**Background**

A firm that dismantles scrapped process plant cuts large steel vessels in a closed cell. Nobody may stand near the work, because cut pieces fall and the torch throws sparks. It needs a ceiling-mounted pair of remotely driven robot arms: a main arm that carries a plasma torch or a heavy gripper, and a lighter arm that steadies the work.

**Goals**

- Payload at the tool flange is 400 kg for the main arm and 120 kg for the lighter one, anywhere in their working space.
- Reach from the pair's upright axis to the tool flange is at least 2.2 m and 1.6 m.
- Each tool tilts at least 45° either way about two axes and rolls through 240°.
- The pair turns together by at least 15° either way.
- No load falls if the power fails or a supply line parts.

**Constraints**

- The gantry's beams lie 3,050 mm above the floor. They have 26 tapped M16 holes: two rows of seven at 210 mm pitch, 1,736 mm apart, and twelve in the cross beams between.
- The hung mass is at most 1,100 kg.
- Tool flanges are ISO 9409-1-80-6-M8 and ISO 9409-1-50-4-M6. The torch is a 100 A hand torch with a 38 mm handle.
- The cell offers 400 V three-phase, 24 V DC with CAN, air at 7 bar, and oil at 210 bar with 22 L/min for each arm.
- There is dust, spatter and hosing down. Electrical enclosures meet IP66.
- Ten pairs are built a year, at a works cost below €160,000 each.
- The maker builds special machines to order. It has machining, sheet-metal, welding and assembly shops, and buys castings, forgings, mouldings, heat treatment, coating and electronics nearby.

---

**Four hundred kilograms at two metres**

The main arm's payload decides almost everything. If the shoulder stands about 0.45 m out from the upright axis, a load at 2.2 m hangs 1.75 m from it: 400 × 9.81 × 1.75 = 6.9 kNm. I allow 1.8 kNm for the arm itself. A wrist joint 0.42 m behind the flange needs 400 × 9.81 × 0.42 = 1.65 kNm.

Electric joints come first to mind. A reducer for about 3 kNm weighs some 40 kg before its motor and brake. Two of them in the wrist, on average 1.75 m from the shoulder, would put 80 × 9.81 × 1.75 = 1.4 kNm on a joint that is already the hardest. The cell has oil at 210 bar, so I drive every joint directly with oil, without gears.

I make the main upper arm 1,010 mm long, the forearm 650, and the wrist 195 between its first two axes, with the flange 228 beyond. The lighter arm has 760, 520, 136 and 212. They hang 90° apart under one turntable.

**Vanes where it twists, cylinders where it lifts**

The base and wrist joints need about 100° in a short, round package. A double-vane actuator gives that, and a single vane gives the roll its 270°. For the main base, with a 150 mm bore, a 90 mm shaft and a 130 mm chamber, two vanes give 130 × (75² − 45²) × 21 N/mm² = 9.8 kNm, or 9.1 at 93% efficiency. This axis lies level and swings the arm sideways. The worst case is 50° of tilt with the arm stretched downward and the wrist turned further out. The payload then hangs 1.80 m to the side and asks 400 × 9.81 × 1.80 = 7.1 kNm. The 2.0 that is left just covers the arm's own 1.9 or so. The wrist's pitch gives 2.8 kNm and its yaw 3.3.

At the shoulder, a copy of the base actuator would be 238 mm wide over its caps, against 174 over the arm's frames, and at full stretch it would still fall short. A cylinder of 80 mm bore pushes with 105.6 kN and fits inside the arm. Its lever is the price. It is 102 mm with the upper arm 15° below level, which gives 10.0 kNm against 7.6 for the payload and about 1.7 for the arm. At level it is only 68 mm and gives 6.7 kNm. There the arm lifts 240 kg. A 100 mm bore would cure that, but with the same metal round it the head would be 128 mm wide in a gap of 130, and the joint would slow by a third. I kept 80 with a load chart, but the elbow can push 400 kg past it and force the shoulder's relief open. The shoulder must have the 100 mm bore: 6.7 × (100 / 80)² = 10.5 kNm against 8.0 for the payload and 1.8 for the arm. Rod, barrel and pins have to be worked out for its 181 kN at the 230 bar relief setting. The 0.7 kNm left is under a tenth, so this lift must be tested as well.

The elbow keeps the 80 mm bore. Its shortest lever is 54 mm, so it gives 5.3 kNm against 4.1 for the payload and about 0.5 for forearm and wrist.

For turning the pair, a geared ring would have teeth that are mostly never used, and a pinion drive that shares nothing with the other joints. Two 45 mm cylinders, one pushing while the other pulls, give 13.4 kN at 395 mm in mid-travel, or 5.3 kNm before friction, at 50 bar. I relieve them there to spare the lighter arm's mount in a stalled turn, for which its screws have still to be worked out.

**What carries it**

The upper arm is two 22 mm plates of 7075 aluminium, 130 mm apart, with both cylinders between them. A box beam with cylinders outside would leave the rods in the spatter. The 40 mm pins work in double shear: at the 230 bar relief setting, 115.6 kN over two sections is 46 MPa. Bending governs: 57,800 × 56 / 6,283 = 515 MPa in the frame pins, where 42CrMo4 yields at 650 to 750. Their fatigue must be worked out before release. The shoulder rod is 36 mm thick. Taken as one strut 693 mm long between pins, it buckles at 349 kN, three times the push.

This arm's barrels are 95 × 80 drawn tube in S355, screwed into cap and head. The highest hoop stress is in the nose behind its O-ring, where 5.95 mm of wall is left: 23 × (45.95² + 40²) / (45.95² − 40²) = 167 MPa, less than half of yield.

With 400 kg at 15° below level, the main base carries about 9.9 kNm of tilt. Its needle bearings stand 183 mm apart, so each sees about 57 kN against a static rating of 208. The slewing ring is rated for 95 kNm. Both arms together ask less than a fifth of that.

Vanes cannot take side load, so bronze thrust rings in the end caps carry everything along the axis. Shims picked at assembly set their play at about 0.07 mm.

**When the oil stops**

There is no friction brake. Under each servo valve sits a holding valve that shuts without current. A burst valve in each actuator port shuts a fifth or more above its joint's full flow. One setting of 12 L/min would suit the main arm, but if a hose parts at the lighter wrist, 120 kg swings down some 37° and reaches 330°/s before the oil runs that fast. So there are three: 9 L/min for the turntable, which needs up to 7.4 at the end of its turn, and the main arm, which needs up to 6.5, 5 for the lighter base, shoulder and elbow, which need less than 4, and 2 for the lighter wrist and the main roll, which need less than 1.5. The controllers hold each joint to its full speed even when a load helps it down, or the valves would trip. A relief insert at 230 bar guards each of the arms' locked lines against load and heat. Four valve boxes, each with a controller for three axes, ride on the upper arms and forearms, so only pressure, return and one bus cable cross from the ceiling to each arm, with an earth wire to the main one. These come down through a 100 mm hole in the turntable and hang in loops, which are drawn in one pose and must be tried through each joint's travel. The turntable's servo and holding valves sit on the power pack. A resolver on each of the arms' joints reads its angle, and a magnetic encoder reads the turntable's.

**Making ten**

Ten a year will not pay for patterns or moulds, so nearly all that I make comes from plate, bar and tube. Housings are milled or turned from 7075 and their bores honed. Rotors are 16MnCr5, turned, case-hardened and ground, because the needles run straight on them. The vane seals are PTFE frames on rubber cores, both cut from sheet by laser. The arms' side covers are laser-cut aluminium.

The cost aim settles how many kinds of part there are. The main wrist's yaw actuator lends its bore, caps, vanes and bearings to the lighter arm's base. One small vane size serves that arm's whole wrist. One 45 mm cylinder family serves its shoulder and elbow and the turntable. The lighter arm's two barrels are identical, and a 50 mm stop tube shortens the elbow's stroke.

Ring, valves, resolvers, bearings, round seals, hoses and torch are bought. The torch is clamped in a rubber sleeve, and a 435 mm polycarbonate shield stands between it and the wrist.

Vane units and cylinders are built and tested first. The ceiling plate, ring and turntable follow, then each arm, built from base to wrist with its covers on, then torch and lines. For service, the main arm's cylinders come free once their hoses and the outer covers are off and the pins at both ends are out.

**Against the brief**

- Main payload: missed near level. The arm carries 400 kg, centred at the flange, with the upper arm 15° or more below level, out to 2.4 m, but 240 kg at level. The roll turns 400 kg only if its centre lies within 80 mm of the axis; I must ask the buyer whether the gripper can keep to that. With 240 kg at level, and with 400 kg at the base's full tilt, only 1 to 2% of the torque is left, so both must be tested.
- Lighter payload: not shown yet. At the worst place the shoulder gives 2.3 kNm against 1.6 for a load centred at the flange and about 0.6 for the arm. The 0.1 left hangs on the arm's true weight, so the lift must be tested, and a larger bore fitted if it fails.
- Reach: met, 2,516 and 1,810 mm.
- Tool motion: met, 50° either way on both axes and 270° of roll.
- Turning together: met, 20° either way.
- Held loads: missed as drawn, and to be tested on every joint once the valves below are changed. The lighter wrist's pitch takes 34.5 cm³ of oil per radian, so 2 L/min is 33.3 / 34.5 = 0.97 rad/s, or 55°/s. If a hose parts there, 120 kg at 348 mm reaches that after 0.97² × 0.348 / (2 × 9.81) = 0.017 rad, or 1°. How much further it swings while the valve shuts, and whether so small a valve shuts alike in cold and warm oil, must be tested. A hose that leaks less than its burst valve's setting does not trip it, and the arm would sink. The controller therefore gives an alarm when a stopped joint creeps by 0.5°, and the operator sets the load down at once. That is no cure: just under the setting, the lighter wrist drops at nearly 55°/s. The holding valves and their relief inserts must move onto the actuators. Each servo valve's pressure port also needs a check valve, or a load being lifted can push its oil out of a parted supply hose. Neither change is in the model yet.
- Gantry and tool faces: met. The ceiling plate has 17.5 mm holes for the 26 screws, and the flanges follow the standard. The split clamp takes the 38 mm handle.
- Mass: met by estimate, 970 kg, of which the ceiling plate is 420.
- Cell services: met for the arms, which use only the oil and the 24 V with CAN, if the controllers share out the flow: the main arm's six joints at full speed together would ask about 31 L/min of the 22. The turntable also needs a servo valve and a holding valve at the power pack, which the buyer must be asked to add.
- IP66: to be tested. The valve boxes and the lids of the joint caps have gaskets. The sensor covers at the base joints would otherwise rely on potted resolvers, so each has an O-ring inside its circle of screws: 2 mm thick at the main base, and 1.5 at the lighter one, where only 3.5 mm of face is free. The shoulder and elbow caps have a 2 mm ring against the frames. It lies outside their screws, because the screw holes open into the cap; threadlocker closes the threads. The grooves squeeze the thick rings by 0.5 / 2 = 25% and the thin one by 0.35 / 1.5 = 23%. Whether water creeps into the caps along the pivot pins must be tested.
- Spatter: open. The hoses near the torch are bare rubber and need fire sleeves, which have still to be drawn.
- Cost: not costed; the sum against €160,000 is due before release. Shared actuators, stock tube and the absence of tooling serve it, as they serve the ten a year.

One tight place remains. The shoulder cylinder's cap swings past the elbow cylinder's eye with little more than 1 mm to spare by my estimate, and that must be checked on the first arm. The 100 mm bore makes that cap 10 mm larger in radius, so the elbow cylinder's pin must move down. Raising the shoulder cylinder's pin instead would shorten its lever.

**Before a load hangs from it**

The shoulder's 100 mm cylinder, the elbow cylinder's pin that must move for it, the holding valves on the actuators and the check valves are not in the model that follows, and they hold up its release. The larger cylinder adds weight, which may use up the base's last 2% at full tilt, and then its 50° must be cut.

design.py (build123d, millimetres) builds the pieces and their assembly, and ends with product, the parts list, where each made piece names the folder of its shop programs. Its other words: bodies: what moves as one, the first standing still; joins: how the copies of a body hold; joints: a tree, each at 0 in the pose drawn; flexible: thin and springy; loops: pins that close a linkage; cables: drawn only; order: each copy with the way it comes from, and how far; show: about six seconds of the product at work; stands: false if it is held, hung or bolted down; mounted: what a wall, door or bench holds; hosted: borne by the machine named in part_of; part_of: the larger machine; yearly: how many are made in a year; spec: the ratings, loads, sizes and flows of such a product; drives: what moves each axis; tools: tool points with their payload; tolerances: datums, sizes and fits that matter, by piece. Part 1 of 6:

FILE: design.py
"""Servo-hydraulic dismantling robot: an arm for 400 kg of payload with a plasma torch, and one for 120 kg, hung from one ceiling turntable.

A link's pieces are drawn about its joint: x along the link, y along the joint's axis, z to the outside of the bend.
"""
import math
from collections import defaultdict
from types import SimpleNamespace as Sizes

from build123d import *


# ---------------------------------------------------------------- standards and fits
PITCH = {3: 0.5, 4: 0.7, 5: 0.8, 6: 1, 8: 1.25, 10: 1.5, 12: 1.75, 16: 2, 20: 2.5, 24: 3}  # ISO 261
CLEAR = {3: 3.4, 4: 4.5, 5: 5.5, 6: 6.6, 8: 9, 10: 11, 12: 13.5, 16: 17.5, 20: 22}  # ISO 273 medium
HEAD = {3: 5.5, 4: 7, 5: 8.5, 6: 10, 8: 13, 10: 16, 12: 18, 16: 24, 20: 30}  # ISO 4762
KEY = {3: 2.5, 4: 3, 5: 4, 6: 5, 8: 6, 10: 8, 12: 10, 16: 14, 20: 17}
PORT, PORT_PITCH, PORT_DEPTH, PORT_FACE = 10, 1, 10, 16  # ISO 9974-1 M10x1 oil port, with its spot face
MAIN_PORT, MAIN_PITCH, MAIN_DEPTH, MAIN_BORE, BULKHEAD = 14, 1.5, 15, 8, 16  # ISO 9974-1 M14x1.5 supply port; ISO 8434-1 10L bulkhead, M16x1.5
WORK_D, LINK_D, SUPPLY_D, FERRULE = 8, 11, 15, 3  # hoses DN4, DN5 and DN8, and what a crimped ferrule adds to them
SOCKET, SOCKET_PITCH = 12, 1  # IEC 61076-2-101 M12 connector
LEAD_IN, RUN, SLIP, SHAFT_PLAY, END_PLAY = 0.5, 0.06, 0.04, 0.02, 0.1
EDGE_BREAK = 0.5  # on the cut edges of steel plate
PILOT_PLAY, DOWEL_PLAY, PRESS, EXPANDER_BITE = 0.1, 0.1, 0.06, 0.1
DOWEL_OVER, DOWEL_GRIP = 0.01, {6: 0.02, 8: 0.03, 10: 0.03, 12: 0.03}  # ISO 8734 m6 dowels, and how far under size their seats are reamed
SQUEEZE = 0.15  # rotary seals, piston seals and wipers are drawn free, as plain rings that are deeper than their grooves by this share
EXPANDER_L, BONDED_SEAL = {6: 6.3, 8: 8.3}, (6.7, 11, 1)  # seats of ball expander plugs, by diameter; bonded seal M6
BAR, VALVE_FLOW, PACK_FLOW, EFFICIENCY = 210, 6.5, 22, 0.93  # flows in L/min
RELIEF_BAR = 230  # the most that a load or heat can raise in a locked line
SLEW_BAR = 50  # the most across the slewing cylinders: a stalled slew must not overload the second arm's mount
# Socket cap screws are class 12.9. Screws are set with threadlocker, and pistons, rod eyes and barrels with a high-strength grade;
#   the shield's screws have a nylon patch instead, as threadlocker cracks polycarbonate.

# ---------------------------------------------------------------- ceiling plate and turntable
CEILING_Z, CEILING_T, CEILING_HALF, CEILING_BACK = 3030, 20, 910, 800
CEILING_FRONT = -680  # the laser's table is 1500 wide
GANTRY_SCREWS = ([(x, -515 + 210 * k) for x in (-868, 868) for k in range(7)] + [(x, -352) for x in (-665, -265, 135, 335, 535, 735)]
                 + [(x, 310) for x in (-665, -465, 535, 735)] + [(-650, 745), (650, 745)])
SPARE_HOLES = [(s * x, y) for s in (-1, 1) for x, y in ((265, -500), (390, -500), (328, -480), (328, -420), (265, -400), (390, -400))] + [(810, -420), (810, 250)]
TABLE_Z, TABLE_T, TABLE_D, TABLE_HOLE = 2900, 25, 680, 100
TABLE_SPARE_CIRCLE, TABLE_SPARES = 610, 18
EAR, EAR_R, ANCHOR = (350, 310), 85, (462, -385)
RING_OD, RING_RACE, RING_ID, RING_H, RING_STEP = 480, 384, 290, 62, 6
RING_OUTER_CIRCLE, RING_INNER_CIRCLE, RING_SCREWS = 440, 325, 20
CEILING_SEAT, RING_SEAT, TABLE_SEAT = 0.5, 2, 1  # machined recesses that give the ring, its spacer and the adapter blocks true faces
CEILING_LAND = RING_OD + 4  # square, as the plate is too large for the mill and is ground
SPACER_OD, SPACER_H = 346, CEILING_Z + CEILING_SEAT - RING_H - RING_STEP - TABLE_Z - TABLE_T + RING_SEAT
SLEW_Z, SLEW_RANGE = (CEILING_Z + TABLE_Z + TABLE_T) / 2, (-20, 20)
POST_FLANGE, POST_FLANGE_T, POST_CIRCLE, POST_NECK, POST_SINK = 95, 14, 72, 44, 6
POST_SPIGOT, POST_SPIGOT_L, POST_FILLET, POST_SCREWS = 25, 10, 3, 8
READER_Y, READER_SCREWS, SCALE_W = 200, (-14, 14), 10  # slew encoder under the ring
SUPPLY_PORTS = [(-22, -22), (22, -22), (-31, 4), (-12, 28)]  # pressure and return of each arm
SUPPLY_SOCKETS, EARTH_STUD = [(31, 4), (14, 28)], (0, -2)
SLEW_VALVE, SLEW_VALVE_Y, SLEW_VALVE_SCREWS, SLEW_WINDOW, SLEW_SOCKET = (90, 64, 30), 300, (-25, 25), (76, 30), (0, 372)
TEES, TEE_Z, TEE_HALF, TEE_BRANCH = [(165, -290), (-140, -310)], 2948, 55, 38
BLOCK_FACE, BLOCK_T, BLOCK_W, BLOCK_H, AXIS_1_DROP = 245, 95, 270, 210, 120
BLOCK_SCREWS = [(-BLOCK_T / 2 + x, y) for x in (-26, 26) for y in (-100, 100)]  # 180 kN each
BLOCK_DOWELS, BLOCK_LAND, BLOCK_RELIEF, BLOCK_WASHER = [(-BLOCK_T / 2, y) for y in (-65, 65)], 25, 0.5, (21, 37, 3)
BLOCK_SINK, BLOCK_POCKET, BLOCK_COVER_T, BLOCK_COVER_SCREWS = 77, 24, 2, [(y, z) for y in (-124, 124) for z in (-78, 78)]

# ---------------------------------------------------------------- vane actuators: axis z, foot toward +x
BASE_UNIT = Sizes(name="Base", vanes=2, shaft=90, bore=150, outside=190, chamber=130, pilot=36, flange=18, circle=170, screw=10, tap=22, screws=12, phase=15,
                  vane=24, seat=32, corner=5.5, dowel=12, dowel_r=64, dowel_l=40, bearing=(110, 35), foot=124, cap_dowels=(0, 120, 240),
                  gallery=10, thrust=130, recess=6, washer=7, shim=105, collar=(8, 20, 64))
PITCH_UNIT = Sizes(name="Pitch", vanes=2, shaft=70, bore=120, outside=166, chamber=60, pilot=22, flange=16, circle=146, screw=8, tap=21, screws=12, phase=0,
                   vane=18, seat=24, corner=3.5, dowel=10, dowel_r=51, dowel_l=24, bearing=(85, 25), foot=150, cap_dowels=(105, 255),
                   gallery=8, thrust=110, recess=2, washer=3, shim=90)
YAW_UNIT = Sizes(name="Yaw", vanes=2, shaft=60, bore=96, outside=132, chamber=120, pilot=18, flange=32, circle=116, screw=8, tap=25, screws=8, phase=22.5,
                 vane=16, seat=20, corner=3.5, dowel=10, dowel_r=39.5, dowel_l=24, bearing=(68, 20), foot=72, cap_dowels=(0, 135, 225),
                 gallery=4.5, thrust=85, recess=4, washer=5, shim=65, collar=(5, 16, 44))
SMALL_UNIT = Sizes(name="Small", vanes=2, shaft=40, bore=66, outside=100, chamber=50, pilot=18, flange=16, circle=85, screw=6, tap=17, screws=8, phase=22.5,
                   vane=12, seat=13, corner=3.5, dowel=6, dowel_r=26.5, dowel_l=16, bearing=(47, 16), foot=54, cap_dowels=(180,),
                   gallery=4.5, thrust=62, recess=2, washer=3, shim=50, collar=(4, 12, 30))
ROLL_UNIT = Sizes(**{**vars(YAW_UNIT), "name": "Roll", "vanes": 1, "chamber": 26, "cap_dowels": (180,), "dowel": 8, "dowel_r": 40.5, "dowel_l": 20,
                     "recess": 15, "washer": 3})
SMALL_ROLL_UNIT = Sizes(**{**vars(SMALL_UNIT), "name": "Small roll", "vanes": 1})
# thrust, recess, washer: a thrust ring's diameter, the depth of its seat, and its thickness with shim and play; shim: its shim's bore;
#   collar: size, length and circle of a thrust collar's screws
CAP_DOWEL_L = {6: 16, 8: 20, 10: 24}  # as thick as a cap's screws; they clock it, and share the abutments' torque with its friction
ABUTMENT_HALF, DOWEL_ANGLE, FEED_ANGLE, FEED_D = 21, 12, 27, 4
VANE_GAP, SEAT_FILLET, THRUST_PLAY, COLLAR_GRIP = 0.1, 0.5, 0.07, 4  # with this play at each thrust ring a rotor runs free when warm, and no vane touches a cap
THRUST_SHIM, THRUST_FIT = 0.5, 0.3  # DIN 988 shims under each thrust ring set its play: they are picked at assembly, in steps of 0.05
SEAL_T, SEAL_W, SEAL_DEPTH, SEAL_RIM, CORE_T, CORE_SQUEEZE = 3.5, 3.6, 3, 1.5, 3, 0.25  # a seal pack: a PTFE frame on a rubber core
STEP, MOUTH_L = 2, 4.5  # a cone leads the seals from a cap's seat into the working bore
BEARING_SEAL_W, SPOT_FACE = 4, 1.4
GALLERY_AT, GALLERY_DEPTH = 5.5, 1.5  # the groove round a cap that joins opposite chambers; it has a seal on either side
CORD, CORD_LAND, CORD_W, CORD_DEPTH = 2.5, 1.5, 3.3, 2  # ISO 3601-2 static O-ring groove, for 90 Shore A
BACK_UP_T = 1.25  # the groove is so much wider for a back-up ring, on the side away from the oil
GLIDE_AT, GLIDE_W, GLIDE_DEPTH, GLIDE_LIP = 1.5, 2.5, 2, 0.8  # the closed grooves of a cap's stepped seals, and the room for their lips
GLAND, GLAND_H, LUG_REACH, LUG_H = 8, 16, 11, 14  # M8 cable gland; angled earth lug
SQUARE, SQUARE_R, CAP_GAP = 0.8, 6.5, 1  # a rotor's driving square, as a share of its diameter
STUB, RESOLVER_D, RESOLVER_GAP_D, RESOLVER_H = 12, 37, 22, 16  # size 15 frameless resolver
STUB_NECK, STAY_BEARING, SPIGOT_L = 18, (25, 37, 7), 2  # ISO 15 bearing 61805-2RS
STAY_RESOLVER_Z = STAY_BEARING[2] + 1  # the stator stands clear of the bearing's inner ring
BASE_HALF_W, BASE_TOP, BASE_BEVEL, BASE_WAIST = 100, 102, 46, (-49, 41)
HOOD_T, HOOD_LEG, HOOD_SCREWS = 2, 43, (-62, 62)
BASE_PORT, PITCH_PORT = (71, 86), (55, 72.5)  # the base's cross drillings run midway between the cap screws
BASE_FOOT_SCREWS = [(y, z) for y in (-82, 82) for z in (-87, -63, 55, 87)]
SECOND_FOOT, SECOND_FOOT_SCREWS = 80, [(y, z) for y in (-14, 14) for z in (-58, 0, 58)]
PITCH_FOOT_SCREWS = [(y, z) for y in (-48, 48) for z in (-18, 18)]
YAW_FOOT_SCREWS = [(y, z) for y in (-54, 54) for z in (-63, 63)]
SMALL_FOOT_SCREWS = [(y, z) for y in (-41, 41) for z in (-30, 30)]
FOOT_DOWELS, BASE_DOWELS, SECOND_DOWELS = [(-29, 0), (29, 0)], [(0, -75), (0, 70)], [(0, -30), (0, 30)]
COVER_H, COVER_ROOM, BASE_FLANGE_T, BASE_FLANGE_PLAY = 44, 22, 28, 0.15
# O-rings that keep water out of the sensor covers and pivot caps, and their grooves. A pivot cap's ring lies outside its screws, whose holes open into the cap.
FACE_SEALS = {"Base": Sizes(bore=145, cord=2, width=2.8, depth=1.5), "Yaw": Sizes(bore=96, cord=1.5, width=2, depth=1.15),
              "Pivot": Sizes(bore=85, cord=2, width=2.8, depth=1.5)}

# ---------------------------------------------------------------- cylinders: axis z from the rear pin, which lies along y
# The large barrels are EN 10305-1 cylinder tube. cap_eye_r leaves room for the shoulder cylinder's cap, which swings past the elbow cylinder's eye.
LARGE_CYLINDER = Sizes(name="Large", bore=80, tube=95, thread=95, nose=92, rod=36, stud=24, stud_l=32, pin=40, bush=44, eye_r=33, eye_w=40, cap_eye_w=80,
                       cap_eye_r=31, neck=38, floor=62, block=108, lug=56, piston=40, stroke=252, stop=0, spare=12, piston_seal=(4.2, 5.5), relief_r=0.8)
SMALL_CYLINDER = Sizes(name="Small", bore=45, tube=57, thread=56, nose=52, rod=25, stud=16, stud_l=24, pin=25, bush=28, eye_r=24, eye_w=30, cap_eye_w=30,
                       cap_eye_r=24, neck=30, floor=54, block=64, lug=55, cap_lug=48, piston=26, stroke=194, stop=0, spare=25, piston_seal=(3.2, 3.75), relief_r=0)
SLEW_CYLINDER = Sizes(**{**vars(SMALL_CYLINDER), "stroke": 300, "spare": 95})
ELBOW_CYLINDER = Sizes(**{**vars(LARGE_CYLINDER), "stroke": 183, "stop": 35, "spare": 61})  # stop: the length of a tube on the rod, which ends the stroke
SECOND_ELBOW_CYLINDER = Sizes(**{**vars(SMALL_CYLINDER), "stroke": 144, "stop": 50})
SOCKET_L, NOSE_L, RELIEF, TUBE_PITCH, GLAND_L, GLAND_ROOM = 28, 10, 4, 1.5, 36, 9
RELIEF_DEPTH = 1.2  # of the groove behind a barrel's thread; relief_r rounds its roots, to DIN 76-1 on the large barrels
SHIM_T, STOP_NOTCH = 1.5, (8, 3)
CORD_LEAD, PISTON_LEAD = (0.75, 1.9), (1.1, 3)  # lead-ins of 20 degrees to ISO 3601-2 and ISO 7425-1: rise and length
TUBE_CORD, TUBE_CORD_AT, TUBE_CORD_W, TUBE_CORD_DEPTH = 2, 2.5, 2.8, 1.5
GLAND_GROOVES = {"guide strip": (11, 6, 1.5), "rod seal": (20, 6, 4), "wiper": (30, 4, 3)}  # start, width, depth
PISTON_GUIDE, PISTON_SEAL_AT, ROD_SEAL_H, KEEPER_T, GUARD_T = (4, 6, 1.5), 16, 5, 5, 5  # piston_seal: width and depth of its ISO 7425-1 groove
GUARD_ROWS, GUARD_END, SADDLE_L, SADDLE_H = (55, 130, 205), 215, 12, 16  # the first row of screws goes into the cap, the others into saddles

# ---------------------------------------------------------------- the arms
LARGE = Sizes(shoulder=(465, -220), lug=(-158, -116), upper=1010, fore=650, wrist=195, gap=65, frame=22, fork=45, pin=50, bush=55, collar=65, keeper=62,
              shoulder_pin=(508, 74), elbow_pin=(482, -42), fore_eye=(122, -20), boss=60, nose=56, cylinder=LARGE_CYLINDER, elbow_cylinder=ELBOW_CYLINDER,
              spacers=[(170, 88, 14), (410, 201, 9.5), (630, 238, 9.5), (700, 52, 0)], bridge=(832, 196, -34.5),
              cover_screws=[(172, 36), (175, -18), (516, 187), (568, -2), (725, 210), (875, 106), (843, 34)],
              yoke=(85, 105), cheek=(62, 20), yoke_arm=(56, 26), rebate=4, mount=(47, 68, 92), stay=(76, 87, 113, 47, 38), stay_screw=(19, 90, 18.5),
              flange=Sizes(d=150, circle=122, screw=12, screws=12, flats=134, corner=32),
              pose=dict(base=0, shoulder=49, elbow=83, pitch=9, yaw=8), shoulder_range=(-49, 44), elbow_range=(-65, 34))
SECOND = Sizes(shoulder=(430, -175), lug=(-135, -58), upper=760, fore=520, wrist=136, gap=54, frame=16, fork=33, pin=40, bush=44, collar=53, keeper=36,
               shoulder_pin=(430, 78), elbow_pin=(344, -64), fore_eye=(100, -5), boss=46, nose=46, cylinder=SMALL_CYLINDER, elbow_cylinder=SECOND_ELBOW_CYLINDER,
               spacers=[(345, 146, 7)], bridge=(574, 121, -19),
               cover_screws=[(150, -40), (150, 70), (370, 20), (520, 60), (640, -20), (640, 50)],
               yoke=(60, 76), cheek=(48, 14), yoke_arm=(48, 14), rebate=2, mount=(29, 52, 56), stay=(56, 56, 78, 20, 33), stay_screw=(8, 55, 15.5),
               flange=Sizes(d=100, circle=80, screw=10, screws=8, flats=88, corner=19),
               pose=dict(base=-2, shoulder=35, elbow=78, pitch=-47, yaw=-19), shoulder_range=(-8, 78), elbow_range=(-58, 38))
SLEEVE_WALL, PIN_FLAT, BRACKET_T, YOKE_GRIP, YOKE_LIP, STAY_SINK, SMALL_MOUNT_SINK = 3.5, 2, 16, 12, 6, 11, 16
YOKE_SLIT = 6
MOUNT_COVER, MOUNT_COVER_SCREWS = (2, -28, 42, 28), [(9, z) for z in (-10, 10)]
BRACKET_WEB, BRACKET_WEB_Z, FORE_POCKET = (-116, -44), -50, 70
SPACER_L, SPACER_T, SPACER_LET_IN, SPACER_SCREWS, BRIDGE_PAD = 200, 24, 3, (-60, 60), 8
COVER_T, SLOT_W, SLOT_PITCH, SLOT_COUNT, SLOT_ANGLE = 3, 4.5, 14, 7, 10
COVER_OUTLINE = [(113, -45), (135, -72), (497, -81), (728, 2), (868, -28), (900, -5), (943, 95), (935, 141), (745, 274), (300, 199), (222, 120), (128, 86),
        (110, 55)]
LOUVRES = [(309, 36, 138), (750, 124, 90)]  # middle and length
CHEVRONS = [[(400, 128), (437, 98), (452, 25), (428, -28)], [(438, 174), (487, 148), (565, 168), (592, 215)],
            [(497, -28), (522, 17), (600, 36), (657, 7)], [(657, 208), (632, 155), (652, 80), (703, 45)]]
STRAP_X, STRAP_Z, STRAP_T, STRAP_SCREWS = (262, 388), -100, 8, (280, 325, 370)
FORE_HALF_H, FORE_HALF_W, FORE_PLATE_Y, FORE_RAMP, FORE_BODY_X, FORE_PLATE_END = 88, 55, 75, (115, 172), 180, 282
FORE_PLATE_SCREWS = [(x, z) for x in (205, 253) for z in (-60, 60)]
FORE_DOWELS, FORE_WALL, FORE_WEB, SECOND_WALL, COVER_BEND_R = [(229, -72), (229, 72)], 22, 12, 20, 4
FRAME_EARTHS, FORE_EARTH = [(88, -20), (985, 78)], (100, 64)
YAW_PLUGS = [(54, 50), (34, 61), (47, -50), (8, -62), (11, 42)]
FORE_COVER_X, FORE_COVER_SCREWS, FORE_STAR_X = (176, 285, 346, 492), [(417, -73), (417, 73)], 417
FORE_BOX_X, SECOND_BOX_X, SECOND_WAIST, SECOND_HALF_W = 365, 290, 32, 56
SECOND_COVER_SCREWS = [(x, z) for x in (170, 410) for z in (-22, 22)]
JUNCTION_X, JUNCTION, JUNCTION_SCREWS = 255, (116, 62, 66), [(-50, 22), (50, -22)]
TERMINALS, TERMINAL_SCREWS = (58, 14, 12), [(-34, 0), (34, 0)]
PAD_X, PAD, PAD_SCREWS = 340, (70, 100, 16), [(0, -32), (0, 32)]
CAP_AF, SMALL_CAP_AF, CAP_CUT, CAP_H, SECOND_CAP_H, PIVOT_CAP_H, CAP_FLOOR, CAP_CIRCLE = 104, 90, 0.2, 30, 55, 48, 18, 72
PIVOT_BOSS, PIVOT_SOCKET_Z, ELBOW_CAP_TURN, LID_T, LID_RIM, LID_SEAL = (124, 14), 30, 30, 4, 3, 4.5
PIN_COVER, LID_SQUEEZE = (90, 38), 0.5

# ---------------------------------------------------------------- valve boxes: the manifold's underside is z = 0
ELBOW_BOX = Sizes(name="Elbow", width=150, height=56, hood=104, pressure=15, tank=30, work=44, inlets=(-77, -32),
                  sockets=[("-x", -40, 44), ("-x", -40, 78), ("-x", 30, 78), ("+x", -30, 48), ("+x", 30, 48)])
FOREARM_BOX = Sizes(name="Forearm", width=106, height=30, hood=50, pressure=9, tank=9, work=22, inlets=(),
                    sockets=[("-x", 16, 14), ("+y", -26, 38), ("+y", 13, 38), ("+y", 52, 38)])
SECOND_BOX = Sizes(**{**vars(FOREARM_BOX), "sockets": [("-x", 19, 14), ("-x", 19, 36), ("+x", 19, 14), ("+x", 30, 36), ("+x", 8, 36)]})
BOX_L, BOX_GRIP, HOOD_WALL, HOOD_POST, HOOD_GRIP = 190, 18, 4, 14, 40
HOOD_FLUTES, HOOD_PLUGS = (-70, 0, 70), [(-46, 42), (-58, 57)]
GASKET_T, GASKET_W, GASKET_SEAT, GASKET_ROOM = 2, 3, 2.5, 1.55  # a hood's gasket lies in a rebate of its rim; the rim outside it is the stop
STATIONS, VALVE_Y, VALVE, VALVE_SCREW, VALVE_PORT_R, VALVE_PORT, LOCK_T, VALVE_BODY, VALVE_H = (-52, 0, 52), -24, 42, 17, 6, 3.8, 12, 16, 32
GALLERY_D, GALLERY_OFFSET, SENSOR_Y = 8.5, 9, 25
RELIEF_AT, RELIEF_THREAD, RELIEF_NOSE, RELIEF_ABOVE, SOLENOID = (7, -9), 8, 5.5, 9, (16, 18)  # relief inserts, M8x1; a holding valve's pilot solenoid
BOX_SCREWS = [(-26, 40), (26, 40), (-83, 0), (83, 0)]
BOARD, BOARD_T, BOARD_Y, BOARD_HOLES, STANDOFF = (140, 46), 1.6, 23, [(-26, -18), (26, -18), (-35, 18), (35, 18)], 25
BOARD_COIL_PLUGS, BOARD_SOLENOID_PLUGS, BOARD_SENSOR_PLUGS = ([(x + offset, -19) for x in STATIONS for offset in row] for row in ([-3.7], [3.7], [-12, 12]))
BOARD_BUS_PLUGS, BOARD_RESOLVER_PLUGS = [(-58, 8), (-58, 17)], [(58, y) for y in (-1, 8, 17)]
PH_PLUG = Sizes(pitch=2, ends=3.9, depth=4.5, header=6, height=8)  # JST PH
ZH_PLUG = Sizes(pitch=1.5, ends=3, depth=3.5, header=4.5, height=5.6)  # JST ZH, for the 5 V servo coils alone: their leads fit no solenoid's 24 V header

# ---------------------------------------------------------------- tool: z from the roll flange's face
TOOL_FLANGE = Sizes(d=100, t=14, circle=80, screw=8, screws=6, pilot=50)  # ISO 9409-1-80-6-M8
SMALL_TOOL_FLANGE = Sizes(d=63, t=12, circle=50, screw=6, screws=4, pilot=31.5)  # ISO 9409-1-50-4-M6
COUPLER_D, COUPLER_SKIRT, COUPLER_L, FLUTES, TOOL_CIRCLE, TOOL_PILOT = 112, 128, 30, 16, 60, 40
NECK_D, NECK_L, SHIELD_D, SHIELD_T, SHIELD_CIRCLE, SHIELD_RIM_CIRCLE = 85, 32, 435, 5, 100, 395
STEM_D, STEM_FLANGE_T, STEM_L, STEM_GRIP = 35, 14, 220, 26
CLAMP, CLAMP_GAP, TORCH_AT, TORCH_D = (107, 78, 26), 1, 52, 38
CLAMP_HEEL, LINER_T, LINER_SQUEEZE = 20, 2, 0.3
TORCH_PLUG_AT = (1300, -120)  # on the floor
CLAMP_SCREWS = [(x, z) for x in (-27, 27) for z in (13, 97)]


# ================================================================ sketches and features
WAYS = {"+x": (1, 0, 0), "-x": (-1, 0, 0), "+y": (0, 1, 0), "-y": (0, -1, 0), "+z": (0, 0, 1), "-z": (0, 0, -1)}
CUT, COMMON = Mode.SUBTRACT, Mode.INTERSECT
HOLE_TABLE = []  # the holes of the pieces built so far, for the drilling cycles


def polar(r, angle):
    return r * math.cos(math.radians(angle)), r * math.sin(math.radians(angle))


def circle_of(d, count, phase=0, about=(0, 0)):
    return [(about[0] + u, about[1] + v) for u, v in (polar(d / 2, phase + 360 * k / count) for k in range(count))]


def facing(point, z, x=None):
    return Plane(point, x_dir=WAYS[x or ("+y" if z[1] == "x" else "+x")], z_dir=WAYS[z]).location


def spots(side, at, pairs):
    """Places on the face that looks toward side, their z out of the metal. They serve a hole and its screw alike."""
    return [facing({"x": (at, u, v), "y": (u, at, v), "z": (u, v, at)}[side[1]], side) for u, v in pairs]


def sunk(places, depth):
    return [place * Pos(0, 0, -depth) for place in places]


def hub(u, v, r):
    """In an outline: an arc about this centre."""
    return u, v, 0, r


def outline(*corners):
    """A face through corners (u, v), rounded corners (u, v, radius) and hubs, anticlockwise."""
    rows = [(*c, 0, 0)[:4] for c in corners]
    headings = [math.atan2(b[1] - a[1], b[0] - a[0]) - math.asin((b[3] - a[3]) / math.dist(a[:2], b[:2])) for a, b in zip(rows, rows[1:] + rows[:1])]
    turns = []
    for k, (u, v, radius, about) in enumerate(rows):
        come, go = (Vector(math.cos(h), math.sin(h)) for h in (headings[k - 1], headings[k]))
        back = radius * abs(math.tan((headings[k] - headings[k - 1]) / 2)) if radius else 0
        turns.append((Vector(u, v) - come * back + Vector(come.Y, -come.X) * about, Vector(u, v) + go * back + Vector(go.Y, -go.X) * about, come))
    with BuildSketch() as face:
        with BuildLine():
            for (start, end, come), (onward, _, _) in zip(turns, turns[1:] + turns[:1]):
                if (end - start).length > 1e-6:
                    TangentArc(start, end, tangent=come)
                if (onward - end).length > 1e-6:
                    Line(end, onward)
        make_face()
    return face.sketch


def oblong(u0, v0, u1, v1, r=0):
    return outline((u0, v0, r), (u1, v0, r), (u1, v1, r), (u0, v1, r))


def centred(width, height, r=0):
    return oblong(-width / 2, -height / 2, width / 2, height / 2, r)


def disc(d, u=0, v=0):
    with BuildSketch() as face:
        with Locations((u, v)):
            Circle(d / 2)
    return face.sketch


def slot(length, width, u=0, v=0, angle=0):
    with BuildSketch() as face:
        with Locations((u, v)):
            SlotOverall(length, width, rotation=angle)
    return face.sketch


def octagon(across, inset=0, r=8):
    """A cap's square with cut corners, or a line that runs inset inside it."""
    half, flat = across / 2 - inset, across * (0.5 - CAP_CUT) - inset * math.tan(math.pi / 8)
    return outline(*[(u, v, r) for u, v in ((half, -flat), (half, flat), (flat, half), (-flat, half), (-half, flat), (-half, -flat), (-flat, -half), (flat, -half))])


def chevron(points, width, tip):
    """A bent vent through four points that narrows toward both ends."""
    line = [Vector(p) for p in points]
    across = [(line[min(k + 1, 3)] - line[max(k - 1, 0)]).normalized().cross(Vector(0, 0, 1)) * w / 2 for k, w in enumerate((tip, width, width, tip))]
    rim = [p + a for p, a in zip(line, across)] + [p - a for p, a in zip(line, across)][::-1]
    return outline(*[(p.X, p.Y) for p in rim])


def prism(sketch, axis, start, end, mode=Mode.ADD):
    """Extrudes a sketch along an axis; its u and v are the other two axes in the order x, y, z."""
    plane = {"x": Plane.YZ.offset(start), "y": Plane.XZ.offset(-start), "z": Plane.XY.offset(start)}[axis]
    faces = [face for each in (sketch if isinstance(sketch, list) else [sketch]) for face in (plane * each).faces()]
    extrude(faces, end - start, dir=WAYS["+" + axis], mode=mode)


def filleted(r, z, radius):
    """In a half section: a rounded corner."""
    return r, z, 0, radius


def half_section(*profile):
    """The face through (r, z), (r, z, chamfer) and filleted corners that a round piece is revolved from."""
    points = []
    for k, row in enumerate(profile):
        here, beside = Vector(row[:2]), (profile[k - 1], profile[(k + 1) % len(profile)])
        points += [tuple(here + (Vector(p[:2]) - here).normalized() * row[2])[:2] for p in beside] if len(row) == 3 else [(*row[:2], *row[3:])]
    return Plane.XZ * outline(*points)


def turned(*profile, mode=Mode.ADD):
    revolve(half_section(*profile).faces(), Axis.Z, mode=mode)


def groove(r, floor, start, width):
    return [(r, start), (floor, start), (floor, start + width), (r, start + width)]


def face_groove(seal):
    """An O-ring's groove in the face at z = 0; water presses the ring on its inner wall."""
    inside, outside = seal.bore / 2, seal.bore / 2 + seal.width
    turned((inside, 0), (outside, 0), (outside, seal.depth), (inside, seal.depth), mode=CUT)


def coned(d, pitch, following):
    """Whether a step of a hole is made by a twist drill, and ends in its cone; counterbores are flat."""
    return following[0] < d - 0.01 if pitch else len(following) > 2 and d - following[0] <= 1


def drilled(places, *steps, point=False, lead_in=0):
    """Holes of one or more steps (diameter, depth) or threads. A blind one ends in the drill's point; one with a lead-in is a fit, H7."""
    HOLE_TABLE.extend(Sizes(place=place, steps=steps, point=point, lead_in=lead_in) for place in places)
    profile, top, pitch = [(0, 0)], 0, None
    for (d, depth, *thread_pitch), following in zip(steps, [*steps[1:], None]):
        profile += [(d / 2, -top), (d / 2, -depth)]
        top = depth + (0.3 * (d - following[0]) if following and not thread_pitch and coned(d, pitch, following) else 0)
        pitch = thread_pitch
    if lead_in:
        profile[1:2] = [(profile[1][0] + lead_in, 0), (profile[1][0], -lead_in)]
    with BuildPart() as hole:
        turned(*profile, (0, -top - point * 0.3 * d))
    with Locations(*places):
        add(hole.part, mode=CUT)


def clearance(places, size, through, sink=0):
    drilled(places, *[(HEAD[size] + (1 if size < 12 else 2), sink)] * bool(sink), (CLEAR[size], through))


def threaded(size, depth, pitch=None):
    return size, depth, pitch or PITCH[size]


def core(size, pitch=None):
    return round(size - (pitch or PITCH[size]) + 0.01, 1)


def tapped(places, size, depth):
    drilled(places, threaded(size, depth), (core(size), depth + 2 * PITCH[size]), point=True)


def tapped_through(places, size, through, pitch=None):
    drilled(places, threaded(size, through, pitch))


def reamed(places, d, depth, blind=True, loose=False):
    """A dowel is pressed into one piece; the other is reamed a size larger, and comes off."""
    size = round(d + DOWEL_PLAY if loose else d - DOWEL_GRIP[d], 2)
    drilled(places, (size, depth + blind), *[(round(size - 0.1, 1), depth + 2)] * blind, point=blind, lead_in=0.3)


def ported(places, d, depth, face=0, point=True):
    """Oil ports that go on as a drilling of d."""
    drilled(places, *[(PORT_FACE, face)] * bool(face), threaded(PORT, face + PORT_DEPTH, PORT_PITCH), (PORT - PORT_PITCH, face + PORT_DEPTH + 2), (d, depth),
            point=point)


def rim(part, axis, end=-1):
    """The outer edges of a part's last (or first) face along an axis."""
    return [edge for face in part.faces().filter_by(axis).group_by(axis)[end] for edge in face.outer_wire().edges()]


def ring(inside, outside, length, start=0):
    with BuildPart() as part:
        turned((inside / 2, start), (outside / 2, start), (outside / 2, start + length), (inside / 2, start + length))
    return part.part


def fillet_washer(inside, outside, thick, relief):
    """Its bore is chamfered at the top, where it lies against a shoulder with a fillet."""
    with BuildPart() as washer:
        turned((inside / 2, 0), (outside / 2, 0), (outside / 2, thick, 0.3), (inside / 2, thick, relief))
    return washer.part


# ================================================================ ceiling plate and turntable
def post_screws(x=0, y=0):
    return circle_of(POST_CIRCLE, POST_SCREWS, 180 / POST_SCREWS, (x, y))


def slew_valve_screws():
    return [(0, SLEW_VALVE_Y + y) for y in SLEW_VALVE_SCREWS]


def ceiling_contour():
    return oblong(-CEILING_HALF, CEILING_FRONT, CEILING_HALF, CEILING_BACK, 10) - slot(*SLEW_WINDOW, 0, SLEW_VALVE_Y)


def make_ceiling_plate():
    with BuildPart() as plate:
        prism(ceiling_contour(), "z", 0, CEILING_T)
        chamfer(plate.faces().filter_by(Axis.Z).edges(), EDGE_BREAK)
        prism(centred(CEILING_LAND, CEILING_LAND), "z", 0, CEILING_SEAT, CUT)
        drilled(spots("-z", 0, GANTRY_SCREWS), (CLEAR[16], CEILING_T))
        drilled(spots("-z", 0, [ANCHOR, (-ANCHOR[0], ANCHOR[1])]), (POST_SPIGOT, CEILING_T), lead_in=LEAD_IN)
        drilled(spots("-z", 0, SUPPLY_PORTS), (BULKHEAD + 0.5, CEILING_T))
        tapped_through(spots("-z", 0, circle_of(RING_OUTER_CIRCLE, RING_SCREWS, 9) + SPARE_HOLES), 12, CEILING_T)
        tapped_through(spots("-z", 0, post_screws(*ANCHOR) + post_screws(-ANCHOR[0], ANCHOR[1])), 10, CEILING_T)
        tapped_through(spots("-z", 0, SUPPLY_SOCKETS + [SLEW_SOCKET]), SOCKET, CEILING_T, SOCKET_PITCH)
        tapped_through(spots("-z", 0, [EARTH_STUD] + slew_valve_screws()), 6, CEILING_T)
    return plate.part


def under_blocks(holes):
    """An adapter block's holes, where both arms have them on the turntable."""
    return [p for x, y in holes for p in ((BLOCK_FACE + x, y), (y, BLOCK_FACE + x))]


def table_contour():
    ear = outline((300, 20), hub(*EAR, EAR_R), (60, 325))
    return disc(TABLE_D) + ear + ear.rotate(Axis.Y, 180) - disc(TABLE_HOLE)


def make_turntable():
    with BuildPart() as table:
        prism(table_contour(), "z", 0, TABLE_T)
        chamfer(table.faces().filter_by(Axis.Z).edges(), EDGE_BREAK)
        prism(disc(SPACER_OD + 2 * PILOT_PLAY) - disc(RING_ID - 20), "z", TABLE_T - RING_SEAT, TABLE_T, CUT)
        near, far, side = BLOCK_FACE - BLOCK_T - 4, BLOCK_FACE + 4, BLOCK_W / 2 + 4
        prism([oblong(near, -side, far, side, 10), oblong(-side, near, side, far, 10)], "z", 0, TABLE_SEAT, CUT)
        clearance(spots("-z", 0, circle_of(RING_INNER_CIRCLE, RING_SCREWS)), 12, TABLE_T, 13)
        tapped(spots("+z", TABLE_T, post_screws(*EAR) + post_screws(-EAR[0], EAR[1])), 10, 15)
        drilled(spots("+z", TABLE_T, [EAR, (-EAR[0], EAR[1])]), (POST_SPIGOT, TABLE_T), lead_in=LEAD_IN)
        tapped_through(spots("-z", 0, circle_of(TABLE_SPARE_CIRCLE, TABLE_SPARES, 10)), 10, TABLE_T)
        reamed(spots("-z", TABLE_SEAT, under_blocks(BLOCK_DOWELS)), 12, TABLE_T - TABLE_SEAT, blind=False, loose=True)
        tapped_through(spots("-z", 0, under_blocks(BLOCK_SCREWS)), 20, TABLE_T)
    return table.part


def make_ring_spacer():
    with BuildPart() as spacer:
        prism(disc(SPACER_OD), "z", 0, SPACER_H)
        prism(disc(RING_ID - 0.2), "z", SPACER_H, SPACER_H + 4)  # pilot in the slewing ring
        prism(disc(RING_ID - 16), "z", 0, SPACER_H + 4, CUT)
        chamfer(rim(spacer, Axis.Z), 1)
        clearance(spots("+z", SPACER_H, circle_of(RING_INNER_CIRCLE, RING_SCREWS)), 12, SPACER_H)
    return spacer.part


def make_slewing_ring_outer():
    race, mid = RING_RACE / 2, (RING_H - RING_STEP) / 2
    with BuildPart() as outer:
        turned((race, 0), (RING_OD / 2, 0, 2), (RING_OD / 2, RING_H), (race, RING_H), (race, mid + 10), (race + 10, mid), (race, mid - 10))
        clearance(spots("-z", 0, circle_of(RING_OUTER_CIRCLE, RING_SCREWS, 9)), 12, RING_H)
        drilled(spots("-z", 0, [(x, READER_Y) for x in READER_SCREWS]), (4, 12))
    return outer.part


def make_slewing_ring_inner():
    race, mid = (RING_RACE - RUN) / 2, (RING_H + RING_STEP) / 2
    with BuildPart() as inner:
        turned((RING_ID / 2, 0, 1), (race, 0), (race, mid - 10), (race + 10, mid), (race, mid + 10), (race, RING_H), (RING_ID / 2, RING_H))
        drilled(spots("-z", 0, circle_of(RING_INNER_CIRCLE, RING_SCREWS)), (12, 26))
    return inner.part


def make_slew_encoder_reader():
    with BuildPart() as reader:
        prism(oblong(-18, SPACER_OD / 2 + 2.3, 18, READER_Y + 8, 2), "z", -22, -RING_STEP - 2)
        prism(oblong(-18, READER_Y - 6, 18, READER_Y + 8, 2), "z", -RING_STEP - 2, 0)
        clearance(spots("-z", -22, [(x, READER_Y) for x in READER_SCREWS]), 4, 22)
    return reader.part


POST_SHOULDER = CEILING_Z - SLEW_Z - SLEW_CYLINDER.eye_w / 2 - 0.3
POST_H = POST_SHOULDER + SLEW_CYLINDER.eye_w + 0.6


def make_cylinder_post():
    """Its spigot takes the cylinder's thrust."""
    pin, spigot, root = (SLEW_CYLINDER.pin - RUN) / 2, (POST_SPIGOT - SLIP) / 2, POST_SHOULDER - POST_FILLET
    with BuildPart() as post:
        turned((0, -POST_SPIGOT_L), (spigot, -POST_SPIGOT_L, 1), (spigot, 0), (POST_FLANGE / 2, 0, LEAD_IN), (POST_FLANGE / 2, POST_FLANGE_T, 1),
               filleted(POST_NECK / 2, POST_FLANGE_T, POST_FILLET), (POST_NECK / 2, root, 1), filleted(pin, root, POST_FILLET), (pin, POST_H, 1), (0, POST_H))
        clearance(spots("+z", POST_FLANGE_T, post_screws()), 10, POST_FLANGE_T, POST_SINK)
        tapped(spots("+z", POST_H, [(0, 0)]), 10, 23)
    return post.part


def make_post_washer():
    return fillet_washer(SLEW_CYLINDER.pin + 0.5, POST_NECK - 2, POST_FILLET, POST_FILLET - 0.8)


def adapter_block(arm):
    """Hangs under the turntable and holds the flange of a base rotor by its flats. The origin is on axis 1, in the outer face."""
    flange, bottom, top = arm.flange, AXIS_1_DROP - BLOCK_H, AXIS_1_DROP + TABLE_SEAT
    with BuildPart() as block:
        prism(oblong(-BLOCK_W / 2, bottom, BLOCK_W / 2, top, 2), "x", -BLOCK_T, 0)
        prism(oblong(BLOCK_LAND - BLOCK_T, top - BLOCK_RELIEF, -BLOCK_LAND, top), "y", -BLOCK_W / 2, BLOCK_W / 2, CUT)  # it bears on two lands, so the joint stays shut
        reamed(spots("+z", top - BLOCK_RELIEF, BLOCK_DOWELS), 12, 20)
        prism(centred(flange.flats, flange.flats, flange.corner), "x", -BLOCK_POCKET, 0, CUT)
        chamfer(block.faces().sort_by(Axis.X)[-1].inner_wires()[0].edges(), 1)
        clearance(spots("-x", -BLOCK_T, flange_screws(flange)), flange.screw, BLOCK_T - BLOCK_POCKET, flange.screw + 1)
        drilled(spots("-z", bottom, BLOCK_SCREWS), (BLOCK_WASHER[1] + 1, BLOCK_SINK), (CLEAR[20], top - bottom))
        tapped(spots("-z", bottom, [(-BLOCK_T / 2, 0)]), 16, 24)  # for the hoist's eye bolt
        tapped(spots("-y", -BLOCK_W / 2, [(-BLOCK_T / 2 + x, z) for x in (-37, 37) for z in (60, 96)]), 12, 14)
        tapped(spots("-x", -BLOCK_T, BLOCK_COVER_SCREWS), 5, 12)
    return block.part


def make_block_cover():
    with BuildPart() as cover:
        prism(oblong(-BLOCK_W / 2, AXIS_1_DROP - BLOCK_H, BLOCK_W / 2, AXIS_1_DROP - 1, 2), "x", -BLOCK_COVER_T, 0)
        clearance(spots("-x", -BLOCK_COVER_T, BLOCK_COVER_SCREWS), 5, BLOCK_COVER_T)
    return cover.part


# ================================================================ vane actuators
def housing_end(unit):
    return unit.chamber / 2 + unit.pilot


def unit_end(unit):
    return housing_end(unit) + unit.flange


def pilot_d(unit):
    return unit.bore + 2 * STEP


def gallery_z(unit):
    return unit.chamber / 2 + GALLERY_AT + unit.gallery / 2


def cord_z(unit):
    return GALLERY_AT + unit.gallery + CORD_LAND


def thrust_z(unit):
    """Where a thrust ring meets the rotor's flange, its collar or a plate of the yoke."""
    return unit_end(unit) - unit.recess + unit.washer


def collar_t(unit):
    return unit.collar[0] + COLLAR_GRIP


def collar_screws(unit):
    return circle_of(unit.collar[2], 6)


def roll_resolver_z(unit):
    return thrust_z(unit) + collar_t(unit) + 1


def cover_spigot(unit):
    return unit.thrust + 10


def cap_screws(unit):
    return circle_of(unit.circle, unit.screws, unit.phase)


def cap_dowels(unit):
    return [polar(unit.circle / 2, angle) for angle in unit.cap_dowels]


def vane_angles(unit):
    return (90, 270) if unit.vanes == 2 else (180,)


def abutment_dowels(unit, count=1):
    return [p for side in (-1, 1) for p in circle_of(2 * unit.dowel_r, count, side * DOWEL_ANGLE)]


def side_ports(unit):
    return spots("+y", unit.outside / 2, [(0, -gallery_z(unit)), (0, gallery_z(unit))])


def housing_bore(unit):
    """The working bore, the seats of the caps and the holes of their dowels and screws; a roll unit's screws pass right through."""
    end, mouth, r, seat = housing_end(unit), unit.chamber / 2 + GALLERY_AT, unit.bore / 2, pilot_d(unit) / 2
    half = [(r, mouth), (seat, mouth + MOUTH_L), (seat, end - CORD_LEAD[1]), (seat + CORD_LEAD[0], end), (0, end)]
    turned(*[(radius, -z) for radius, z in half[::-1]], *half, mode=CUT)
    reamed(spots("+z", end, cap_dowels(unit)) + spots("-z", -end, cap_dowels(unit)), unit.screw, CAP_DOWEL_L[unit.screw] / 2)
    if unit.vanes == 1:
        clearance(spots("+z", end, cap_screws(unit)), unit.screw, 2 * end)
    else:
        tapped(spots("+z", end, cap_screws(unit)) + spots("-z", -end, cap_screws(unit)), unit.screw, unit.tap)


def base_ports():
    x, y = BASE_PORT
    return spots("+z", housing_end(BASE_UNIT), [(x, -y)]) + spots("+y", BASE_HALF_W, [(x, -gallery_z(BASE_UNIT))])


def base_plugs():
    return spots("-y", -BASE_HALF_W, [(BASE_PORT[0], s * gallery_z(BASE_UNIT)) for s in (-1, 1)])


def hood_screws():
    middle = [(BASE_BEVEL / 2 - BASE_TOP, s * (BASE_HALF_W - BASE_BEVEL / 2), z, s) for s in (-1, 1) for z in HOOD_SCREWS]
    return [Plane((x, y, z), x_dir=(0, 0, 1), z_dir=(-1, s, 0)).location for x, y, z, s in middle]


def make_base_housing():
    unit, end, side = BASE_UNIT, housing_end(BASE_UNIT), BASE_HALF_W
    with BuildPart() as housing:
        prism(outline((unit.foot, -side, 2), (unit.foot, side, 2), (BASE_BEVEL - BASE_TOP, side, 6), (-BASE_TOP, side - BASE_BEVEL, 6),
                      (-BASE_TOP, BASE_BEVEL - side, 6), (BASE_BEVEL - BASE_TOP, -side, 6)), "z", -end, end)
        turned(*groove(2 * side, unit.outside / 2, BASE_WAIST[0], BASE_WAIST[1] - BASE_WAIST[0]), mode=CUT)
        housing_bore(unit)
        tapped(spots("+x", unit.foot, BASE_FOOT_SCREWS), 12, 28)
        reamed(spots("+x", unit.foot, BASE_DOWELS), 10, 12)
        ported(base_ports()[:1], 6.5, end - gallery_z(unit) + 3)
        ported(base_ports()[1:], 6.5, 74)
        drilled(base_plugs(), (8, EXPANDER_L[8]), (6.8, 74), point=True)
        tapped(hood_screws(), 5, 11.5)
    return housing.part


def make_base_hood():
    """Bent sheet over the base actuator's barrel."""
    top, side, t, end = -BASE_TOP, BASE_HALF_W - BASE_BEVEL, HOOD_T, housing_end(BASE_UNIT)
    leg, out, mitre = HOOD_LEG, t * math.sqrt(0.5), t * math.tan(math.pi / 8)
    with BuildPart() as hood:
        prism(outline((top + leg, side + leg), (top + leg - out, side + leg + out), (top - t, side + mitre, 2 * t), (top - t, -side - mitre, 2 * t),
                      (top + leg - out, -side - leg - out), (top + leg, -side - leg), (top, -side, t), (top, side, t)), "z", -end, end)
        clearance(sunk(hood_screws(), -t), 5, t)
    return hood.part


def pitch_ports():
    return spots("+z", housing_end(PITCH_UNIT), [(PITCH_PORT[0], s * PITCH_PORT[1]) for s in (-1, 1)])


def pitch_plugs():
    r, x, z = PITCH_UNIT.outside / 2, PITCH_PORT[0], gallery_z(PITCH_UNIT)
    return spots("-y", -r, [(x, -z)]) + spots("+y", r, [(x, z)])


def stay_screws(arm):
    return [(sum(arm.stay[1:3]) / 2, s * arm.stay_screw[0]) for s in (-1, 1)]


def stay_dowel(arm):
    return [(sum(arm.stay[1:3]) / 2, arm.stay_screw[0] + 12)]


def make_pitch_housing():
    unit, end, r = PITCH_UNIT, housing_end(PITCH_UNIT), PITCH_UNIT.outside / 2
    with BuildPart() as housing:
        prism(outline((unit.foot, -r, 2), (unit.foot, r, 2), hub(0, 0, r)), "z", -end, end)
        housing_bore(unit)
        tapped(spots("+x", unit.foot, PITCH_FOOT_SCREWS), 12, 26)
        reamed(spots("+x", unit.foot, FOOT_DOWELS), 10, 12)
        tapped(spots("+z", end, stay_screws(LARGE)), 8, LARGE.stay_screw[2])
        reamed(spots("+z", end, stay_dowel(LARGE)), 6, 8, loose=True)
        for port, z in zip(pitch_ports(), (-gallery_z(unit), gallery_z(unit))):
            ported([port], 8, end - z + 2)
        drilled(pitch_plugs(), (6, EXPANDER_L[6]), (5, 59), point=True)
    return housing.part


def make_yaw_housing():
    unit, end, r = YAW_UNIT, housing_end(YAW_UNIT), YAW_UNIT.outside / 2
    with BuildPart() as housing:
        prism(outline((unit.foot, -r, 2), (unit.foot, r, 2), hub(0, 0, r)), "z", -end, end)
        prism(outline((r, -r), (r, r), hub(0, 0, r), (-85, 18, 4), (-85, -18, 4), hub(0, 0, r)), "z", 12 - end, end - 12)  # the hump toward the yoke
        housing_bore(unit)
        tapped(spots("+x", unit.foot, YAW_FOOT_SCREWS), 10, 21)
        tapped(spots("-y", -r, YAW_PLUGS), 5, 7.5)  # spare seats for hose clips, closed by screws
        reamed(spots("+x", unit.foot, FOOT_DOWELS), 10, 12)
        ported(side_ports(unit), 4, r - unit.bore / 2 + 1, face=SPOT_FACE)
    return housing.part


def make_second_base_housing():
    unit, end, r = YAW_UNIT, housing_end(YAW_UNIT), YAW_UNIT.outside / 2
    with BuildPart() as housing:
        prism(outline((SECOND_FOOT, -55, 2), (SECOND_FOOT, 55, 2), (40, r, 10), hub(0, 0, r), (40, -r, 10)), "z", -end, end)
        housing_bore(unit)
        tapped(spots("+x", SECOND_FOOT, SECOND_FOOT_SCREWS), 10, 18)
        reamed(spots("+x", SECOND_FOOT, SECOND_DOWELS), 10, 12)
        ported(side_ports(unit), 4, r - unit.bore / 2 + 1, face=SPOT_FACE)
    return housing.part


def make_small_housing():
    unit, end, r = SMALL_UNIT, housing_end(SMALL_UNIT), SMALL_UNIT.outside / 2
    with BuildPart() as housing:
        prism(outline((unit.foot, -r, 2), (unit.foot, r, 2), hub(0, 0, r)), "z", -end, end)
        housing_bore(unit)
        tapped(spots("+x", unit.foot, SMALL_FOOT_SCREWS), 8, 20)
        reamed(spots("+x", unit.foot, FOOT_DOWELS), 10, 12)
        ported(side_ports(unit), 4, r - unit.bore / 2 + 1, face=SPOT_FACE)
    return housing.part


def roll_housing(unit):
    end, r = housing_end(unit), unit.outside / 2
    with BuildPart() as housing:
        turned((0, -end), (r, -end, 0.3), (r, end, 0.3), (0, end))
        housing_bore(unit)
        ported(side_ports(unit), 4, r - unit.bore / 2 + 1, face=SPOT_FACE)
    return housing.part


def bearing_z(unit):
    return unit.pilot + unit.flange - unit.recess - BEARING_SEAL_W - unit.bearing[1]


def stepped_groove(d, way):
    """The seat of a stepped seal against a shaft (way 1) or a bore (-1), from the chamber's end back."""
    return [(d / 2 + way * depth, z) for depth, z in ((GLIDE_LIP, 0), (GLIDE_LIP, GLIDE_AT), (GLIDE_DEPTH, GLIDE_AT), (GLIDE_DEPTH, GLIDE_AT + GLIDE_W))]

def end_cap(unit):
    """z = 0 is the chamber's end. Oil runs from the housing's port round the gallery, and through drillings behind the corner seal into the chambers."""
    hole, nose, pilot, seat = (unit.shaft + 0.2) / 2, (unit.bore - 0.2) / 2, (pilot_d(unit) - PILOT_PLAY) / 2, (unit.bearing[0] - PRESS) / 2
    top, heel, recess, spigot = unit.pilot + unit.flange, GLIDE_AT + GLIDE_W, unit.thrust / 2, cover_spigot(unit) / 2
    floor, middle, end = unit.bore / 2 - GALLERY_DEPTH, GALLERY_AT + unit.gallery / 2, GALLERY_AT + unit.gallery
    mouth = [(spigot, top, 0.3), (spigot, top - SPIGOT_L), (recess, top - SPIGOT_L, 0.3)] if unit in (BASE_UNIT, YAW_UNIT) else [(recess, top, 0.3)]
    with BuildPart() as cap:
        turned(*stepped_groove(unit.bore, -1), (nose, heel), (nose, GALLERY_AT), (floor, GALLERY_AT), (floor, end), (pilot, end, 0.3),
               *groove(pilot, pilot_d(unit) / 2 - CORD_DEPTH, cord_z(unit), CORD_W + BACK_UP_T), (pilot, unit.pilot), (unit.outside / 2, unit.pilot, LEAD_IN),
               (unit.outside / 2, top, LEAD_IN), *mouth, (recess, top - unit.recess), (seat, top - unit.recess, LEAD_IN), (seat, bearing_z(unit)),
               (hole, bearing_z(unit)), (hole, heel), *stepped_groove(unit.shaft, 1)[::-1])
        clearance(spots("+z", top, cap_screws(unit)), unit.screw, unit.flange, unit.screw)
        reamed(spots("+z", top, cap_dowels(unit)), unit.screw, unit.flange, blind=False, loose=True)
        reamed(spots("-z", 0, abutment_dowels(unit, unit.vanes)), unit.dowel, unit.dowel_l / 2)
        drilled(spots("-z", 0, circle_of(2 * unit.dowel_r, unit.vanes, FEED_ANGLE)), (FEED_D, middle + 1), point=True)
        drilled([Rot(0, 0, FEED_ANGLE + 180 * k) * facing((floor, 0, middle), "+x") for k in range(unit.vanes)], (FEED_D - 0.5, floor - unit.dowel_r), point=True)
    return cap.part


def stepped_seal(d, way):
    """Its foot is captive in a cap's groove; its lip comes flush with the chamber's end, where the vane and abutment seals press on it."""
    face = d / 2 - way * SQUEEZE * GLIDE_DEPTH
    with BuildPart() as seal:
        turned((face, 0), *stepped_groove(d, way), (face, GLIDE_AT + GLIDE_W))
    return seal.part


def back_up_ring(unit):
    """Shuts the gap behind a cap's O-ring. It is opened at its scarf to go into the groove; the scarf is left undrawn"""
    return ring(pilot_d(unit) - 2 * CORD_DEPTH, pilot_d(unit), BACK_UP_T)


def rotor_fillet(unit):
    return unit.washer - CAP_GAP


def thrust_ring(unit):
    """Lies greased in a cap, carries the load along the axis, and keeps the bearing's seal in."""
    return fillet_washer(unit.shaft + 3, unit.thrust - THRUST_FIT, unit.washer - THRUST_SHIM - THRUST_PLAY, rotor_fillet(unit) - 1)


def thrust_shim(unit):
    return ring(unit.shim, unit.thrust - THRUST_FIT, THRUST_SHIM)


def thrust_collar(unit):
    """Screwed to the free end of a flanged rotor: the housing runs between the two."""
    hole, r, t = (STUB_NECK + 2 * PILOT_PLAY) / 2, unit.thrust / 2 - 1, collar_t(unit)
    with BuildPart() as collar:
        turned((hole, 0, LEAD_IN), (r, 0, LEAD_IN), (r, t, LEAD_IN), (hole, t))
        clearance(spots("+z", t, collar_screws(unit)), unit.collar[0], t, unit.collar[0])
    return collar.part


def vane_seats(unit):
    with BuildPart() as seat:
        prism(centred(unit.chamber, unit.vane, unit.corner), "z", 0, unit.seat)
        fillet(rim(seat, Axis.Z, 0), SEAT_FILLET)
    for angle in vane_angles(unit):
        floor = Plane((*polar(unit.shaft / 2 - unit.seat, angle), 0), x_dir=(0, 0, 1), z_dir=(*polar(1, angle), 0))
        with Locations(floor):
            add(seat.part, mode=CUT)


def stub(start, end):
    """The end of a profile that carries a resolver's rotor."""
    return [((STUB - SLIP) / 2, start), ((STUB - SLIP) / 2, end, LEAD_IN), (0, end)]


def driving_square(unit, play=0):
    side = SQUARE * unit.shaft - play
    return Rot(0, 0, 45) * centred(side, side, SQUARE_R + 10 * play)


def milled_down(sketch, shoulder, end):
    """Leaves this section of a shaft's end, with a fillet at the shoulder."""
    with BuildPart() as chips:
        prism(disc(2 * sketch.bounding_box().diagonal) - sketch, "z", shoulder, end)
        fillet(chips.faces().sort_by(Axis.Z)[0 if shoulder < end else -1].inner_wires()[0].edges(), SEAT_FILLET)
    add(chips.part, mode=CUT)


def wrist_rotor(unit, plate, stay_z):
    """Clamped in a plate of the yoke at each end. Its neck runs in the bearing that centres the sensor stay."""
    r, shoulder = (unit.shaft - SHAFT_PLAY) / 2, unit_end(unit) + CAP_GAP
    end, neck, resolver_z = shoulder + plate - 1, (STAY_BEARING[0] - SHAFT_PLAY) / 2, stay_z + STAY_RESOLVER_Z
    with BuildPart() as rotor:
        turned((0, -end), (r, -end, 1), (r, end, 1), (neck, end), (neck, resolver_z, LEAD_IN), *stub(resolver_z, resolver_z + RESOLVER_H))
        for side in (-1, 1):
            milled_down(driving_square(unit, RUN), side * shoulder, side * end)
        vane_seats(unit)
    return rotor.part


def collared_shaft(unit, resolver_z):
    """The profile of a flanged rotor from the fillet at its flange on."""
    r, end = (unit.shaft - SHAFT_PLAY) / 2, thrust_z(unit)
    return [filleted(r, -end, rotor_fillet(unit)), (r, end, 1), (STUB_NECK / 2, end), (STUB_NECK / 2, resolver_z, LEAD_IN), *stub(resolver_z, resolver_z + RESOLVER_H)]


def collar_threads(unit):
    size, length, _ = unit.collar
    tapped(spots("+z", thrust_z(unit), collar_screws(unit)), size, length - COLLAR_GRIP + 2)


def base_rotor(unit, arm):
    """Stands still, and the housing turns on it. Its flange is screwed into the adapter block; four flats carry the torque."""
    flange, back = arm.flange, -thrust_z(unit)
    face, flats = back - BASE_FLANGE_T, flange.flats - BASE_FLANGE_PLAY
    with BuildPart() as rotor:
        turned((0, face), (flange.d / 2, face, 1), (flange.d / 2, back, LEAD_IN), *collared_shaft(unit, unit_end(unit) + COVER_ROOM))
        collar_threads(unit)
        milled_down(centred(flats, flats, 5), face + BLOCK_POCKET + 1, face)
        tapped_through(spots("-z", face, flange_screws(flange)), flange.screw, BASE_FLANGE_T)
        vane_seats(unit)
    return rotor.part


def flange_screws(flange):
    return circle_of(flange.circle, flange.screws, 180 / flange.screws)


def roll_rotor(unit, flange):
    back, boss = -unit_end(unit) - CAP_GAP, (unit.thrust - 1) / 2
    face, shoulder = back - flange.t, [(boss, back), (boss, -thrust_z(unit), LEAD_IN)] * (thrust_z(unit) < -back)
    with BuildPart() as rotor:
        turned((0, face + 6), (flange.pilot / 2, face + 6), (flange.pilot / 2, face, LEAD_IN), (flange.d / 2, face, LEAD_IN), (flange.d / 2, back, LEAD_IN),
               *shoulder, *collared_shaft(unit, roll_resolver_z(unit)))
        collar_threads(unit)
        screws, pin = spots("-z", face, flange_screws(flange)), spots("-z", face, [(flange.circle / 2, 0)])  # ISO 9409-1
        if shoulder:
            tapped(screws, flange.screw, flange.t)
            reamed(pin, flange.screw, 10, loose=True)
        else:
            tapped_through(screws, flange.screw, flange.t)
            drilled(pin, (flange.screw, flange.t), lead_in=0.3)
        vane_seats(unit)
    return rotor.part


def seal_line(unit, root, inset, r=0):
    """A vane or an abutment seen from its side, from its root to the bore, less inset all round."""
    half = unit.chamber / 2 - inset
    return oblong(root + inset, -half, unit.bore / 2 - inset, half, r)


def vane(unit):
    """Stands in the rotor's seat; its seal's groove runs all round."""
    with BuildPart() as blade:
        prism(centred(unit.vane - RUN, unit.chamber - 2 * VANE_GAP, unit.corner + 0.3), "x", unit.shaft / 2 - unit.seat, unit.bore / 2)
        chamfer(rim(blade, Axis.X, 0), SEAT_FILLET)
        prism(disc(unit.bore - 0.4), "z", -unit.chamber, unit.chamber, COMMON)
        prism(centred(2 * unit.bore, 2 * unit.chamber) - seal_line(unit, unit.shaft / 2 - unit.seat, SEAL_DEPTH), "y", -SEAL_W / 2, SEAL_W / 2, CUT)
    return blade.part
